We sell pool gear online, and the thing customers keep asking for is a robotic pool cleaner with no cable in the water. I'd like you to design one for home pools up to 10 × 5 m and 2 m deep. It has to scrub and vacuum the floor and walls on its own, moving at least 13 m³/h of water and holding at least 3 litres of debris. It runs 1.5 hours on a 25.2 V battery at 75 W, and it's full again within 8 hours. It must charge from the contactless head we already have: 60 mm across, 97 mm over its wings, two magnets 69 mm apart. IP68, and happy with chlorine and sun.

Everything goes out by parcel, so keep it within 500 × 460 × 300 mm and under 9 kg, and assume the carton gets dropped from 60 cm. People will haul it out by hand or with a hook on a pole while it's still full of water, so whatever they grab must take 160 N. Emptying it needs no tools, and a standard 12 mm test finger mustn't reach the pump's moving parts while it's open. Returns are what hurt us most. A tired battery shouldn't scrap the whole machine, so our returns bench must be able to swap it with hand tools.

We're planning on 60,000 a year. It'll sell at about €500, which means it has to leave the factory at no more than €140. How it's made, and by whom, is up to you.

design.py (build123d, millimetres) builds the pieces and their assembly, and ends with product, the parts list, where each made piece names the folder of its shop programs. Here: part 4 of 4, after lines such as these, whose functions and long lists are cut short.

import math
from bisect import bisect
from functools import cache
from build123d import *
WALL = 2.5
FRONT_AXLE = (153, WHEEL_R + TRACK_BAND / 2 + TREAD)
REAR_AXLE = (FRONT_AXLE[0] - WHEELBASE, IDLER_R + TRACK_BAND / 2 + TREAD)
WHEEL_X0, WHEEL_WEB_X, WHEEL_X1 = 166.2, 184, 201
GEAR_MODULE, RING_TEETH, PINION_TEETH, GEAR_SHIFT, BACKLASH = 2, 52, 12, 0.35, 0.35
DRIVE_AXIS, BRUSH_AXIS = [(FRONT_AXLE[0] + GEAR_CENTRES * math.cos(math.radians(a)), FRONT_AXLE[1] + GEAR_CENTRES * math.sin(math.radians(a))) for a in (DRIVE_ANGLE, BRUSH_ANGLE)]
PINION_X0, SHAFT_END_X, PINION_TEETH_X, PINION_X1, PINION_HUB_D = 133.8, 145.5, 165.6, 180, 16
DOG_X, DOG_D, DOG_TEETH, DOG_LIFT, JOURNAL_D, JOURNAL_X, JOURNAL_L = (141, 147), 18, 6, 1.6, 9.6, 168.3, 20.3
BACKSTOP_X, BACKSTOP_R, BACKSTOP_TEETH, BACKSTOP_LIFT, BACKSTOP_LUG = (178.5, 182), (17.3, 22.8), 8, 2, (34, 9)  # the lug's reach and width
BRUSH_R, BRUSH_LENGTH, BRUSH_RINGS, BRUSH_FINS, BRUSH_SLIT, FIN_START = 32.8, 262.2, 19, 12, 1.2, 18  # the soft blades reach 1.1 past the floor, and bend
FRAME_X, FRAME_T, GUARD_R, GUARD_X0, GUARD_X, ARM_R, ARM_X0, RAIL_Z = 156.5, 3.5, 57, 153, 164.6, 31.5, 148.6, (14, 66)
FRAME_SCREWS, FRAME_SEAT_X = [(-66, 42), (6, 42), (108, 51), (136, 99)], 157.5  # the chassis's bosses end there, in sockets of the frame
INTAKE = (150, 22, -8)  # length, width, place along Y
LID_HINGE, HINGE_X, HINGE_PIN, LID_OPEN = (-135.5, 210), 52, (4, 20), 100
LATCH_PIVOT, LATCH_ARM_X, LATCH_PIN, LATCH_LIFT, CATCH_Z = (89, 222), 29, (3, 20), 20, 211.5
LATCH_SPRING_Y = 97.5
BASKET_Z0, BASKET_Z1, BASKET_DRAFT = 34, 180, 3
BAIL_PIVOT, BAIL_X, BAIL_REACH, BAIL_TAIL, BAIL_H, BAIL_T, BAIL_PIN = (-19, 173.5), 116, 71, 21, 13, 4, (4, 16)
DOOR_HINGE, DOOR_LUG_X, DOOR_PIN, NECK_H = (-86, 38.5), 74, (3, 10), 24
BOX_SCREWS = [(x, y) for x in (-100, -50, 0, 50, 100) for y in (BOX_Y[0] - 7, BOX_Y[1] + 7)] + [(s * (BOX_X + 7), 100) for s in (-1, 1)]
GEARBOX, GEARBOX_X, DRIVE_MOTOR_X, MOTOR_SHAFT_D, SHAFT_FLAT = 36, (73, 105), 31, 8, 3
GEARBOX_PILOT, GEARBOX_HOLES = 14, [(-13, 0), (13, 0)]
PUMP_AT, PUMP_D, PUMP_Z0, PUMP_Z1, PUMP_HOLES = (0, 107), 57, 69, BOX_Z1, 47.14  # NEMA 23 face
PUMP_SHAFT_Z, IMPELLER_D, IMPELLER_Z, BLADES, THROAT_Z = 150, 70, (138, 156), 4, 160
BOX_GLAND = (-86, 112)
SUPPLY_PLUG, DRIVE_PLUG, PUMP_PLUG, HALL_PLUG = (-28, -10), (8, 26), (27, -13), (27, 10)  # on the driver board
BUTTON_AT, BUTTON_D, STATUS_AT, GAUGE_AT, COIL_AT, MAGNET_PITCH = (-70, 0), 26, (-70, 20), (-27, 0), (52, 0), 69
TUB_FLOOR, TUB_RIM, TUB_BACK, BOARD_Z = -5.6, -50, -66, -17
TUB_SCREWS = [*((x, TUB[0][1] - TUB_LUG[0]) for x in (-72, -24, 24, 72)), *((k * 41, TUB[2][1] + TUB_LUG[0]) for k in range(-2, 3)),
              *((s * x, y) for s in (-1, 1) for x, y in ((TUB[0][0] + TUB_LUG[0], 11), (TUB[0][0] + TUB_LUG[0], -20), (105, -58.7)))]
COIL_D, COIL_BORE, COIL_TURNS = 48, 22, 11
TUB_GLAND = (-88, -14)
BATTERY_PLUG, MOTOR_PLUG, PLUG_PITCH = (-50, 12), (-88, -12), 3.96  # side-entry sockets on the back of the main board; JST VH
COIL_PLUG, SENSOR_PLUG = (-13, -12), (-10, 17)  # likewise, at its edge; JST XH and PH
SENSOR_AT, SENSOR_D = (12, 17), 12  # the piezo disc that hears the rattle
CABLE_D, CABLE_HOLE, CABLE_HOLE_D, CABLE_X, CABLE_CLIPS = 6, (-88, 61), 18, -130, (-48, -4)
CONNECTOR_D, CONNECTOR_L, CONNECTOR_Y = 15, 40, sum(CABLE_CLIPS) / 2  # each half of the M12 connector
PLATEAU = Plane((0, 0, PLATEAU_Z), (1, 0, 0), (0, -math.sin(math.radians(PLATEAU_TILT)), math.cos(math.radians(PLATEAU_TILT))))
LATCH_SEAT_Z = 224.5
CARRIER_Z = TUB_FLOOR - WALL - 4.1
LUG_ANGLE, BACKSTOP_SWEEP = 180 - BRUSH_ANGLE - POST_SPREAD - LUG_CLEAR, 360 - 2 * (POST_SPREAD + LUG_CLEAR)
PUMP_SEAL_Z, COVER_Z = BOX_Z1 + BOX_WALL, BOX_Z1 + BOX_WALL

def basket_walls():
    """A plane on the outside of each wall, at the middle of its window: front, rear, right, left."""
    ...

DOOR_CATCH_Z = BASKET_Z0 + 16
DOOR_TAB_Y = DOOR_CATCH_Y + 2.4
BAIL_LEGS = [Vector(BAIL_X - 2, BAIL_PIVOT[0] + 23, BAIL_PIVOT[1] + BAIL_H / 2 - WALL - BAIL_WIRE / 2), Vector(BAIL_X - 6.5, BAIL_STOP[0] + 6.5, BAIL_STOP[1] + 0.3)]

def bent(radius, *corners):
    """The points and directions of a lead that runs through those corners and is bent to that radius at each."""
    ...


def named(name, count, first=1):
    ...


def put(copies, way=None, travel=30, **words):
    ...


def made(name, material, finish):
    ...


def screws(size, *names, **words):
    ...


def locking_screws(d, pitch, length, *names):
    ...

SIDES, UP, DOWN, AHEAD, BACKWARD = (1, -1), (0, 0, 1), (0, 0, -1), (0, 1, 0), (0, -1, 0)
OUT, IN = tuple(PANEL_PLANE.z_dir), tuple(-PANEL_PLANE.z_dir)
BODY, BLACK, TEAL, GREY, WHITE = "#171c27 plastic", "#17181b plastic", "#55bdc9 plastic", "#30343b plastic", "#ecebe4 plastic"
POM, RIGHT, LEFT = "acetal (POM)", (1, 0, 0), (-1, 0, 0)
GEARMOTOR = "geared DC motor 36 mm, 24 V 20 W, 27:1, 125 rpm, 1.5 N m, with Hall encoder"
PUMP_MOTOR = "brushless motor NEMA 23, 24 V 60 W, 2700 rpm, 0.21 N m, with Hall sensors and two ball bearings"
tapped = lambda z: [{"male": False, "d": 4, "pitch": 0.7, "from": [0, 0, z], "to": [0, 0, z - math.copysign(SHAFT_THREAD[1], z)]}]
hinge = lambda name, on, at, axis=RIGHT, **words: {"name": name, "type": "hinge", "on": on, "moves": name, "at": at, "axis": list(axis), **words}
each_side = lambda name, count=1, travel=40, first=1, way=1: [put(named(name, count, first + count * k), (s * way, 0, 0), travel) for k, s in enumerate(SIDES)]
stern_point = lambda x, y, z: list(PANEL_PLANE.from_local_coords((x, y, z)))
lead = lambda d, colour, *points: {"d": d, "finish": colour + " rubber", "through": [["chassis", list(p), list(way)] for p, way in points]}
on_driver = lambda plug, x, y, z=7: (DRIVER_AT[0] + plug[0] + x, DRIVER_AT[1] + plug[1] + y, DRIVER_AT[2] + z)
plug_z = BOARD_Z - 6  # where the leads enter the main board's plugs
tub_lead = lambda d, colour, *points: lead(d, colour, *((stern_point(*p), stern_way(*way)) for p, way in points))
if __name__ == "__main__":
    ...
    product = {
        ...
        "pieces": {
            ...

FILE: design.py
            **made("Dog spring", "stainless steel 316", "stainless steel"), **made("Backstop spring", "stainless steel 316", "stainless steel"),
            "Gearmotor": {"bought": GEARMOTOR, "material": "steel", "finish": "zinc steel", "grams": 430,
                          "threads": [{"male": False, "d": 3, "pitch": 0.5, "from": [*p, GEARBOX_X[1]], "to": [*p, GEARBOX_X[1] - 7]} for p in GEARBOX_HOLES]},
            "Gearmotor shaft": {"bought": GEARMOTOR, "material": "stainless steel 316", "finish": "stainless steel", "grams": 21, "threads": tapped(SHAFT_END_X)},
            "Pump motor": {"bought": PUMP_MOTOR, "material": "steel", "finish": "black paint", "grams": 600},
            "Pump shaft": {"bought": PUMP_MOTOR, "material": "stainless steel 316", "finish": "stainless steel", "grams": 30, "threads": tapped(PUMP_SHAFT_Z)},
            "Battery": {"bought": "lithium-ion battery pack 7S1P 21700, 25.2 V 5 Ah 126 Wh, with protection board, 10 A fuse and thermistor", "material": "steel", "finish": "#2d62b8 plastic", "grams": 580},
            "Coil": {"bought": "wireless charging receiver coil 48 mm on ferrite, 24 uH 35 W, with leads and JST XH plug", "material": "copper", "finish": "#efe4e2 plastic", "grams": 36},
            "Sound sensor": {"bought": "piezo disc 12 mm, 9 kHz, with leads and JST PH plug", "material": "brass", "finish": "brass", "grams": 0.4},
            "Magnet": {"bought": "MAGNET 10x4"},
            "Shaft seal": {"bought": "rotary shaft lip seal 8x16x5 FKM, greased", "material": "rubber FKM", "finish": "black rubber", "grams": 2},
            "Box seal": {"bought": "O-ring 187x3 EPDM", "material": "rubber EPDM", "finish": "black rubber", "grams": 5},
            "Tub seal": {"bought": "O-ring 180x3 EPDM", "material": "rubber EPDM", "finish": "black rubber", "grams": 5},
            "Gland": {"bought": "GLAND M12", "finish": BLACK}, "Gland nut": {"bought": "ISO4035 M12x1.5"},
            "Gland washer": {"bought": "sealing washer 12x17x1.2 EPDM", "material": "rubber EPDM", "finish": "black rubber", "grams": 0.2},
            "Grommet": {"bought": "slit cable grommet 6 mm for an 18 mm hole, EPDM", "material": "rubber EPDM", "finish": "black rubber", "grams": 2},
            **{name: {"bought": "cable connector M12 T-coded, 4 poles, 12 A, IP68, each half moulded on its lead", "material": "TPU", "finish": "black rubber", "grams": 14} for name in ("Cable plug", "Cable socket")},
            "Desiccant": {"bought": "self-adhesive silica gel sachet 4 g", "material": "card", "finish": "#c9a56b paint", "grams": 4},
            "Handle spring": {"bought": "torsion spring 0.8 x 12.2, 6 turns, stainless, 42 N mm at 135 degrees", "material": "stainless steel 316", "finish": "stainless steel", "grams": 1, "flexible": True},
            **screws("TAPPING 2.9x9.5", "Flap screw", "Driver screw", "Panel screw", "Carrier screw", "Board screw"),
            **screws("TAPPING 3.5x9.5", "Hood screw", "Bracket screw", "Clamp screw", "Deck screw"),
            **screws("TAPPING 3.5x13", "Box screw", "Throat screw", "Guide screw", "Tub screw", "Scoop screw", "Duct screw", "Lid screw"), **screws("TAPPING 3.5x16", "Saddle screw", "Nose screw"),
            **screws("TAPPING 4.2x13", "Frame screw", "Axle screw", "Mounting screw", "Ear screw", "Pump screw"),
            **screws("TAPPING 4.2x16", "Shell screw"), **screws("TAPPING 4.2x19", "Handle screw"), **screws("TAPPING 4.2x22", "Ballast screw"),
            **locking_screws(4, 0.7, 10, "Pinion screw", "Impeller screw"), **locking_screws(4, 0.7, 8, "Journal screw"), **locking_screws(3, 0.5, 6, "Gearbox screw"),
            **screws("large washer ISO 7093 M4", "Journal washer"),
            **screws("ISO2338 4x20", "Hinge pin"), **screws("grooved pin ISO 8742 3x20", "Latch pin"), **screws("grooved pin ISO 8745 3x10", "Door pin"), **screws("grooved pin ISO 8745 4x16", "Handle pin"),
        },
        "bodies": {
            "chassis": ["Chassis-1"],
            "drive": ["Gearmotor shaft-1", "Drive pinion-1", "Pinion screw-1"],
            "right wheel": ["Wheel-1", "Wheel disc-1"], "left wheel": ["Wheel-2", "Wheel disc-2"],
            "right idler": ["Idler-1", "Idler cap-1"], "left idler": ["Idler-2", "Idler cap-2"],
            "brush": ["Brush shaft-1", "Brush core-1", *named("Brush ring", BRUSH_RINGS), *named("Brush end", 2), "Brush pinion-1", "Pinion screw-2", "Journal washer-1", "Journal screw-1", "Dog spring-1"],
            "freewheel": ["Ratchet pinion-1"], "dog": ["Ratchet dog-1"], "backstop": ["Backstop-1"],
            "impeller": ["Pump shaft-1", "Impeller-1", "Impeller screw-1"],
            "lid": ["Lid-1", "Grille-1", "Duct-1", "Deflector-1", "Inner panel-1", *named("Duct screw", 4), *named("Lid screw", 4), "Latch spring-1"],
            "latch": ["Latch-1", *named("Latch pin", 2)],
            "basket": ["Basket-1", *(copy for name in ("Long panel", "Short panel", "Long mesh", "Short mesh", "Door pin", "Handle pin") for copy in named(name, 2)), "Handle spring-1"],
            "basket handle": ["Basket handle-1"],
            "basket door": ["Basket door-1", "Inlet valve-1", "Valve collar-1"],
        },
        "joins": [
            ["Bush-1", "Right frame-1", "press"], ["Bush-2", "Left frame-1", "press"], ["Drive bush-1", "Right frame-1", "press"], ["Intake seal-1", "Chassis-1", "press"],
            *([f"Shaft seal-{k}", seat, "press"] for k, seat in enumerate(["Motor box-1"] * 2 + ["Box cover-1"] * 2, 1)),
            *([f"{pin}-{k}", seat, "press"] for pin, seat in (("Lift spring", "Chassis-1"), ("Latch pin", "Latch-1"), ("Door pin", "Basket-1"), ("Handle pin", "Basket-1")) for k in (1, 2)),
            *([f"{a}-{k}", f"{b}-{k}", "snap"] for a, b in (("Wheel disc", "Wheel"), ("Idler cap", "Idler")) for k in (1, 2)),
            *([f"{size} panel-{k}", other, how] for size in ("Long", "Short") for k in (1, 2) for other, how in (("Basket-1", "snap"), (f"{size} mesh-{k}", "overmould"))),
            ["Deck cap-1", "Deck-1", "snap"], ["Grommet-1", "Chassis-1", "snap"], ["Inlet valve-1", "Basket door-1", "press"], ["Valve collar-1", "Inlet valve-1", "press"],
            ["Button-1", "Tub-1", "press"], ["Switch boot-1", "Tub-1", "press"],
            ["Status window-1", "Tub-1", "weld"], ["Gauge window-1", "Tub-1", "weld"], ["Tail float-1", "Chassis-1", "glue"], ["Desiccant-1", "Motor box-1", "glue"],
            ["Sound sensor-1", "Tub-1", "glue"], ["Cable plug-1", "Chassis-1", "snap"], ["Cable socket-1", "Chassis-1", "snap"],
        ],
        "joints": [
            hinge("drive", "chassis", [PINION_TEETH_X - 8, *DRIVE_AXIS], LEFT),
            *(hinge(f"{side} {name}", "chassis", [s * WHEEL_WEB_X, *axle], LEFT) for name, axle in (("wheel", FRONT_AXLE), ("idler", REAR_AXLE)) for side, s in zip(("right", "left"), SIDES)),
            hinge("brush", "chassis", [0, *BRUSH_AXIS], LEFT),
            hinge("freewheel", "chassis", [-PINION_TEETH_X, *BRUSH_AXIS], LEFT),
            {"name": "dog", "type": "slide", "on": "brush", "moves": "dog", "at": [-DOG_X[0], *BRUSH_AXIS], "axis": list(RIGHT), "range": [0, DOG_LIFT]},
            {"name": "backstop", "type": "turn-slide", "on": "chassis", "moves": "backstop", "at": [-BACKSTOP_X[0], *FRONT_AXLE], "axis": list(RIGHT), "range": {"slide": [0, BACKSTOP_LIFT], "turn": [0, round(BACKSTOP_SWEEP)]}},
            hinge("impeller", "chassis", [*PUMP_AT, PUMP_Z1], UP),
            hinge("lid", "chassis", [0, *LID_HINGE], range=[0, LID_OPEN], after={"latch": LATCH_LIFT}, holds_by=["Latch-1", "Deck-1"]),
            hinge("latch", "lid", [0, *LATCH_PIVOT], range=[0, LATCH_LIFT]),
            {"name": "basket", "type": "slide", "on": "chassis", "moves": "basket", "at": [0, INTAKE[2], BASKET_Z0], "axis": list(UP), "range": [0, 220], "comes_out": True, "holds_by": "hand", "after": {"lid": LID_OPEN, "basket handle": 90}},
            hinge("basket handle", "basket", [0, *BAIL_PIVOT], range=[0, 90], after={"lid": LID_OPEN}),
            hinge("basket door", "basket", [0, *DOOR_HINGE], LEFT, range=[0, 90], after={"lid": LID_OPEN, "basket handle": 90, "basket": 220, "door catch": 8}, holds_by=["Basket door-1", "Basket-1"]),
        ],
        "limbs": [{"name": "door catch", "of": "Basket door-1", "box": [[-11, DOOR_TAB_Y - 1.8, BASKET_Z0 + 0.5], [11, DOOR_TAB_Y + 3, DOOR_CATCH_Z + 7]], "at": [0, DOOR_TAB_Y + 1, BASKET_Z0], "axis": list(LEFT), "range": [0, 8]}],
        "stops": [
            {"joint": "lid", "at": 0, "between": ["Lid-1", "Shell-1"]}, {"joint": "lid", "at": LID_OPEN, "between": ["Inner panel-1", "Shell-1"]},
            {"joint": "latch", "at": 0, "between": ["Latch-1", "Lid-1"]}, {"joint": "basket", "at": 0, "between": ["Basket door-1", "Chassis-1"]},
            *({"joint": "backstop.turn", "at": at, "between": ["Backstop-1", "Left frame-1"]} for at in (0, round(BACKSTOP_SWEEP))),
            {"joint": "basket handle", "at": 90, "between": ["Basket handle-1", "Basket-1"]}, {"joint": "basket door", "at": 0, "between": ["Basket door-1", "Basket-1"]},
        ],
        "couples": [
            {"follows": "right wheel", "drive": "drive", "ratio": PINION_TEETH / RING_TEETH, "between": ["Wheel-1", "Drive pinion-1"]},
            {"follows": "brush", "drive": "right wheel", "ratio": RING_TEETH / PINION_TEETH, "between": ["Brush pinion-1", "Wheel-1"]},
            {"follows": "freewheel", "drive": "brush", "ratio": 1, "between": ["Ratchet pinion-1", "Ratchet dog-1"]},  # forward; in reverse the dog clicks over once the backstop holds the left wheel
            {"follows": "left wheel", "drive": "freewheel", "ratio": PINION_TEETH / RING_TEETH, "between": ["Wheel-2", "Ratchet pinion-1"]},
            *({"follows": f"{side} idler", "drive": f"{side} wheel", "between": [f"Idler-{k}", f"Wheel-{k}"], "belt": f"Track-{k}"} for k, side in ((1, "right"), (2, "left"))),
        ],
        "followers": [{"joint": "dog", "between": ["Ratchet dog-1", "Ratchet pinion-1"], "toward": -1}, {"joint": "backstop.slide", "between": ["Backstop-1", "Wheel-2"], "toward": -1}],
        "drives": [  # the peaks are what the bridges' current limits allow: 2 A and 3.5 A
            {"joint": "drive", "by": ["Gearmotor-1", "Gearmotor shaft-1"], "rated": 1.5, "peak": 2.4, "speed": 750},
            {"joint": "impeller", "by": ["Pump motor-1", "Pump shaft-1"], "rated": 0.21, "peak": 0.22, "speed": 16200},
        ],
        # It rolls on its two tracks, which these wheels drive; the wheels don't touch the floor themselves
        "rolls": {"along": list(AHEAD), "wheels": [["right wheel", "Wheel-1"], ["left wheel", "Wheel-2"]], "driven_by": "right wheel"},
        "springs": [
            {"copy": "Latch spring-1", "from": ["lid", [0, LATCH_SPRING_Y, LATCH_SEAT_Z]], "to": ["latch", [0, LATCH_SPRING_Y, CATCH_Z - 0.1]]},
            {"copy": "Dog spring-1", "from": ["brush", [-BRUSH_LENGTH / 2 - WALL, *BRUSH_AXIS]], "to": ["dog", [-DOG_X[0], *BRUSH_AXIS]]},
            {"copy": "Backstop spring-1", "from": ["chassis", [-GUARD_X0 - WALL, *FRONT_AXLE]], "to": ["backstop", [-BACKSTOP_X[0], *FRONT_AXLE]]},
            {"copy": "Handle spring-1", "from": ["basket", list(BAIL_LEGS[1])], "to": ["basket handle", list(BAIL_LEGS[0])]},
        ],
        # Supply rails: 25.2 V, 5.5 A at most, from the fused pack to the main board; 3.3 V, 0.3 A, from a converter on each board; 24 V, 1.3 A, from the coil to the charger, which holds 0.9 A and then 28.7 V by itself.
        # The main board carries the button, the charger, the sound sensor's amplifier and the gyroscope. It runs from the coil if the pack is flat, and draws nothing when it is off.
        # Its switch, which a press on the button opens, cuts the 25.2 V in the motor cable; that cable also has the two cores of the serial link.
        # The driver board feeds the gearmotor from an H-bridge and the pump from a three-phase bridge, reads the Hall sensors of both and the pump's current, and has a thermistor. A pump that turns too easily on a slow trial run is in air, and stops. Under heavy traction load the pump is slowed to 13/15 of its speed.
        # Each lead from a cover to a board lies in a loop of 110 to 160 mm, so that it is plugged in with the cover held aside. The motor cable's four cores are drawn as one bundle
        "cables": [
            *(tub_lead(d, colour, *bent(5.5, (x, 24, -41.5), (x, 24, z), (-24 - side, 24, z), (-24 - side, side - 26, z), (x, side - 26, plug_z), (x, BATTERY_PLUG[1] - 7, plug_z)))
              for k, (d, colour) in enumerate(((1.8, "red"), (1.2, "yellow"), (1.8, "black"))) for side in [(k - 1) * PLUG_PITCH] for x, z in [(BATTERY_PLUG[0] + side, -32.5 - side / 2)]),
            *(tub_lead(1.2, "white", ((COIL_AT[0] - COIL_D / 2 + 2.5, y * 0.6 - 3, CARRIER_Z + 3.2), LEFT), *bent(4, (18, y, CARRIER_Z + 1), (6, y, CARRIER_Z + 1), (6, y, plug_z + 1), (COIL_PLUG[0] + 5, y, plug_z + 1)))
              for y in (COIL_PLUG[1] - 1.25, COIL_PLUG[1] + 1.25)),
            *(tub_lead(0.8, colour, *bent(3, (SENSOR_AT[0] - back, y, TUB_FLOOR - WALL - 0.9), (3, y, TUB_FLOOR - WALL - 0.9), (3, y, plug_z + 2), (SENSOR_PLUG[0] + 4, y, plug_z + 2)))
              for y, colour, back in ((SENSOR_PLUG[1] - 1, "red", 1), (SENSOR_PLUG[1] + 1, "black", 5))),
            tub_lead(3.6, "grey", *bent(11, (*TUB_GLAND, TUB_BACK + 7), (*TUB_GLAND, -32), (-64, TUB_GLAND[1], -32), (-64, -48, -32), (MOTOR_PLUG[0], -48, plug_z - 2), (MOTOR_PLUG[0], MOTOR_PLUG[1] - 7, plug_z))),
            lead(CABLE_D, "black", (stern_point(*TUB_GLAND, TUB_BACK + 7), IN), (stern_point(*TUB_GLAND, TUB_BACK - 22), IN), ((CABLE_HOLE[0], -108, CABLE_HOLE[1]), AHEAD), ((-108, -89, CABLE_HOLE[1]), LEFT),
                 ((CABLE_X, CONNECTOR_Y - CONNECTOR_L, CABLE_HOLE[1]), AHEAD)),
            lead(CABLE_D, "black", ((CABLE_X, CONNECTOR_Y + CONNECTOR_L, CABLE_HOLE[1]), AHEAD), ((CABLE_X, 56, 112), UP), ((-112, 86, 166), (0.6, 0.8, 0)), ((*BOX_GLAND, COVER_Z + 23), DOWN), ((*BOX_GLAND, COVER_Z - 7), DOWN)),
            lead(3.6, "grey", *bent(11, (*BOX_GLAND, COVER_Z - 7), (*BOX_GLAND, 103), (BOX_GLAND[0], 136, 103), (-60, 136, 103), on_driver(SUPPLY_PLUG, 40, 0, 27), on_driver(SUPPLY_PLUG, 0, 0, 30), on_driver(SUPPLY_PLUG, 0, 0, 18))),
            *(lead(d, colour, (on_driver(DRIVE_PLUG, dx, 0), UP), ((-50, 140.5, z + 12), RIGHT), ((-20, 140.5, z), RIGHT), ((22, 140.5, z), RIGHT), ((DRIVE_MOTOR_X + 2.5, DRIVE_AXIS[0] + 14, z), BACKWARD))
              for d, colour, dx, z in ((1.6, "red", -6, 90.5), (1.6, "black", -3.5, 87.5), (2.4, "grey", 2.5, 84))),
            *(lead(1.6, colour, *bent(5, (-26.5, 113 - side, 109), (-69 + side, 113 - side, 109), (-69 + side, 81 + side, 109), (x - side, 81 + side, 109), (x, y, 109), on_driver(PUMP_PLUG, 0, dy, 18)))
              for k, colour in enumerate(("yellow", "green", "blue")) for dy, side in [((k - 1) * PLUG_PITCH, (k - 1) * 2)] for x, y, _ in [on_driver(PUMP_PLUG, 0, dy)]),
            lead(2.6, "grey", *bent(8, (-24, 120, 108), (-35, 120, 108), (-35, 141, 112), (-70, 141, 112), on_driver(HALL_PLUG, -25, 0, 35), on_driver(HALL_PLUG, 0, 0, 35), on_driver(HALL_PLUG, 0, 0, 10))),
        ],
        "order": [
            put("Chassis-1"), put(named("Drain flap", 2), DOWN), put(named("Flap strip", 2), DOWN), put(named("Flap screw", 6), DOWN),
            put([*named("Lift spring", 2), "Ballast-1", "Intake seal-1"], UP, 170), put(named("Ballast screw", 2), UP, 170), put("Tail float-1", UP, 60),
            {"group": "battery cover", "steps": [put("Tub cover-1"), put("Gland washer-2", IN), put("Gland-2", IN), put("Gland nut-2", OUT), put("Battery-1", OUT), put("Battery clamp-1", OUT), put(named("Clamp screw", 4), OUT)]},
            {"group": "tub", "steps": [
                put("Tub-1"), put(["Status window-1", "Gauge window-1"], OUT), put([*named("Magnet", 2), "Coil-1", "Sound sensor-1"], IN, 60), put("Carrier-1", IN, 60), put(named("Carrier screw", 4), IN, 60),
                put("Main board-1", IN, 60), put(named("Board screw", 4), IN, 60), put("Tub seal-1", IN), put("@battery cover", IN, 40), put(named("Tub screw", len(TUB_SCREWS)), IN),
                put("Switch boot-1", OUT), put("Button-1", OUT)]},
            {"group": "stern", "steps": [put("Rear panel-1"), put("Hood-1", AHEAD, 60), put(named("Panel screw", 4), AHEAD, 110), put("@tub", IN, 130), put(named("Ear screw", 4), AHEAD, 80)]},
            put("@stern", BACKWARD, 60), put("Grommet-1", AHEAD),
            {"group": "right side", "steps": [put("Right frame-1"), put("Bush-1", RIGHT)]}, put("@right side", RIGHT),
            {"group": "brush", "steps": [
                put("Brush core-1"), *(put(copy, RIGHT, BRUSH_LENGTH + 10) for copy in named("Brush ring", BRUSH_RINGS)), put("Brush shaft-1", RIGHT, 320), *each_side("Brush end", travel=50),
                put("Dog spring-1", LEFT, 50), put("Ratchet dog-1", LEFT, 40)]},
            put("@brush", AHEAD, 80), put("Brush pinion-1", RIGHT, 70), put("Pinion screw-2", RIGHT, 60),
            {"group": "left side", "steps": [put("Left frame-1"), put("Bush-2", LEFT)]}, put("@left side", LEFT),
            *each_side("Frame screw", len(FRAME_SCREWS)), *each_side("Hood screw", 2), put("Ratchet pinion-1", LEFT, 50), put("Journal washer-1", LEFT), put("Journal screw-1", LEFT),
            {"group": "pump", "steps": [
                put("Box cover-1"), put("Gland washer-1", UP), put("Gland-1", UP), put("Gland nut-1", DOWN), put(["Pump motor-1", "Pump shaft-1"], DOWN, 50), put(named("Pump screw", 4), DOWN, 60),
                put("Shaft seal-3", UP, 40), put("Shaft seal-4", UP, 40)]},
            {"group": "gearmotor", "steps": [put(["Gearmotor-1", "Gearmotor shaft-1"]), put("Motor bracket-1", RIGHT, 70), put(named("Gearbox screw", 2), RIGHT)]},
            {"group": "motor unit", "steps": [
                put("Motor box-1"), put("@gearmotor", path=[[-38, 0, 0], [0, 0, 60]]), put(named("Bracket screw", 2), UP), put("Shaft seal-1", RIGHT, 40), put("Shaft seal-2", RIGHT, 40),
                put(["Driver board-1", "Desiccant-1"], UP, 60), put(named("Driver screw", 4), UP, 60), put("Box seal-1", UP), put("@pump", UP, 60), put(named("Box screw", len(BOX_SCREWS)), UP),
                put("Impeller-1", UP), put("Impeller screw-1", UP), put("Throat-1", UP, 40), put(named("Throat screw", 4), UP, 60), put("Guide-1", UP, 40), put(named("Guide screw", 2), UP, 70)]},
            put("@motor unit", UP, 160), put("Drive bush-1", RIGHT, 60), put(named("Mounting screw", 4), UP, 100), put("Drive pinion-1", RIGHT, 70), put("Pinion screw-1", RIGHT, 60),
            put(["Cable plug-1", "Cable socket-1"], UP, 140), put("Nose float-1", UP, 90),
            *({"group": f"{size} filter {k}", "steps": [put(f"{size} mesh-{k}"), put(f"{size} panel-{k}", wall.z_dir, 10)]} for (size, k), wall in zip((("Long", 1), ("Long", 2), ("Short", 1), ("Short", 2)), basket_walls())),
            {"group": "inlet", "steps": [put("Basket door-1"), put("Inlet valve-1", UP), put("Valve collar-1", UP, 50)]},
            {"group": "basket", "steps": [
                put("Basket-1"), *(put(f"@{size} filter {k}", path=[list(wall.z_dir * -12), [0, 0, 140]]) for (size, k), wall in zip((("Long", 1), ("Long", 2), ("Short", 1), ("Short", 2)), basket_walls())),
                put("@inlet", DOWN, 70), *each_side("Door pin"), put("Handle spring-1", RIGHT), put("Basket handle-1", UP), *each_side("Handle pin")]},
            put("@basket", UP, 200),
            {"group": "lid", "steps": [put("Lid-1"), put("Grille-1", -PLATEAU.z_dir, 70), put("Latch spring-1", DOWN), put("Latch-1", DOWN), *each_side("Latch pin", travel=50)]},
            {"group": "hinge leaf", "steps": [put("Inner panel-1"), *each_side("Hinge pin"), put("Deflector-1", UP), put("Duct-1", UP), put(named("Duct screw", 4), DOWN)]},
            {"group": "handle", "steps": [put("Handle-1"), put("Scoop-1", BACKWARD, 90)]},
            {"group": "top", "steps": [
                put("Shell-1"), put("@handle", UP, 60), put(named("Scoop screw", 2), DOWN), put("Deck-1", UP, 60), put(named("Deck screw", 2), UP), put(named("Nose screw", 2), DOWN), put("Deck cap-1", UP),
                put("@lid", UP, 60), put("@hinge leaf", path=[[0, 2, -9], [0, 0, -110]]), put(named("Lid screw", 4), DOWN, 70),
                put(named("Hinge saddle", 2), DOWN, 50), put(named("Saddle screw", 2), DOWN, 60)]},
            put("@top", UP, 100), put(named("Shell screw", 4), DOWN), put(named("Handle screw", 2), DOWN, 150),
            *(put(copies, (s, 0, 0), 50) for k, s in zip((1, 2), SIDES) for copies in (
                [f"Sleeve-{k}", f"Sleeve-{k + 2}"], *(("Backstop spring-1", "Backstop-1") if s < 0 else ()), [f"Wheel-{k}", f"Idler-{k}"], [f"Retainer-{k}", f"Retainer-{k + 2}"], [f"Axle screw-{k}", f"Axle screw-{k + 2}"], f"Track-{k}", [f"Wheel disc-{k}", f"Idler cap-{k}"])),
        ],
        "show": [
            {"move": {"drive": 1170, "impeller": 2880}, "seconds": 2.4, "steady": True},
            {"move": {"drive": 780, "backstop.turn": 90, "impeller": 3960}, "seconds": 0.9, "steady": True},  # in reverse the left wheel takes the backstop round toward its second post
            {"move": {"latch": LATCH_LIFT}, "seconds": 0.4}, {"move": {"lid": LID_OPEN}, "seconds": 1.1}, {"move": {"basket handle": 90, "latch": 0}, "seconds": 0.6}, {"move": {"basket": 200}, "seconds": 1.2},
        ],
        "carries": [{"on": ["Handle-1"], "newtons": 160, "way": list(UP)}],
        "spec": {"size": [410, 440, 266], "grams": 8100, "volts": 25.2, "watts": 75, "ip": 68, "run_hours": 1.5},
    }
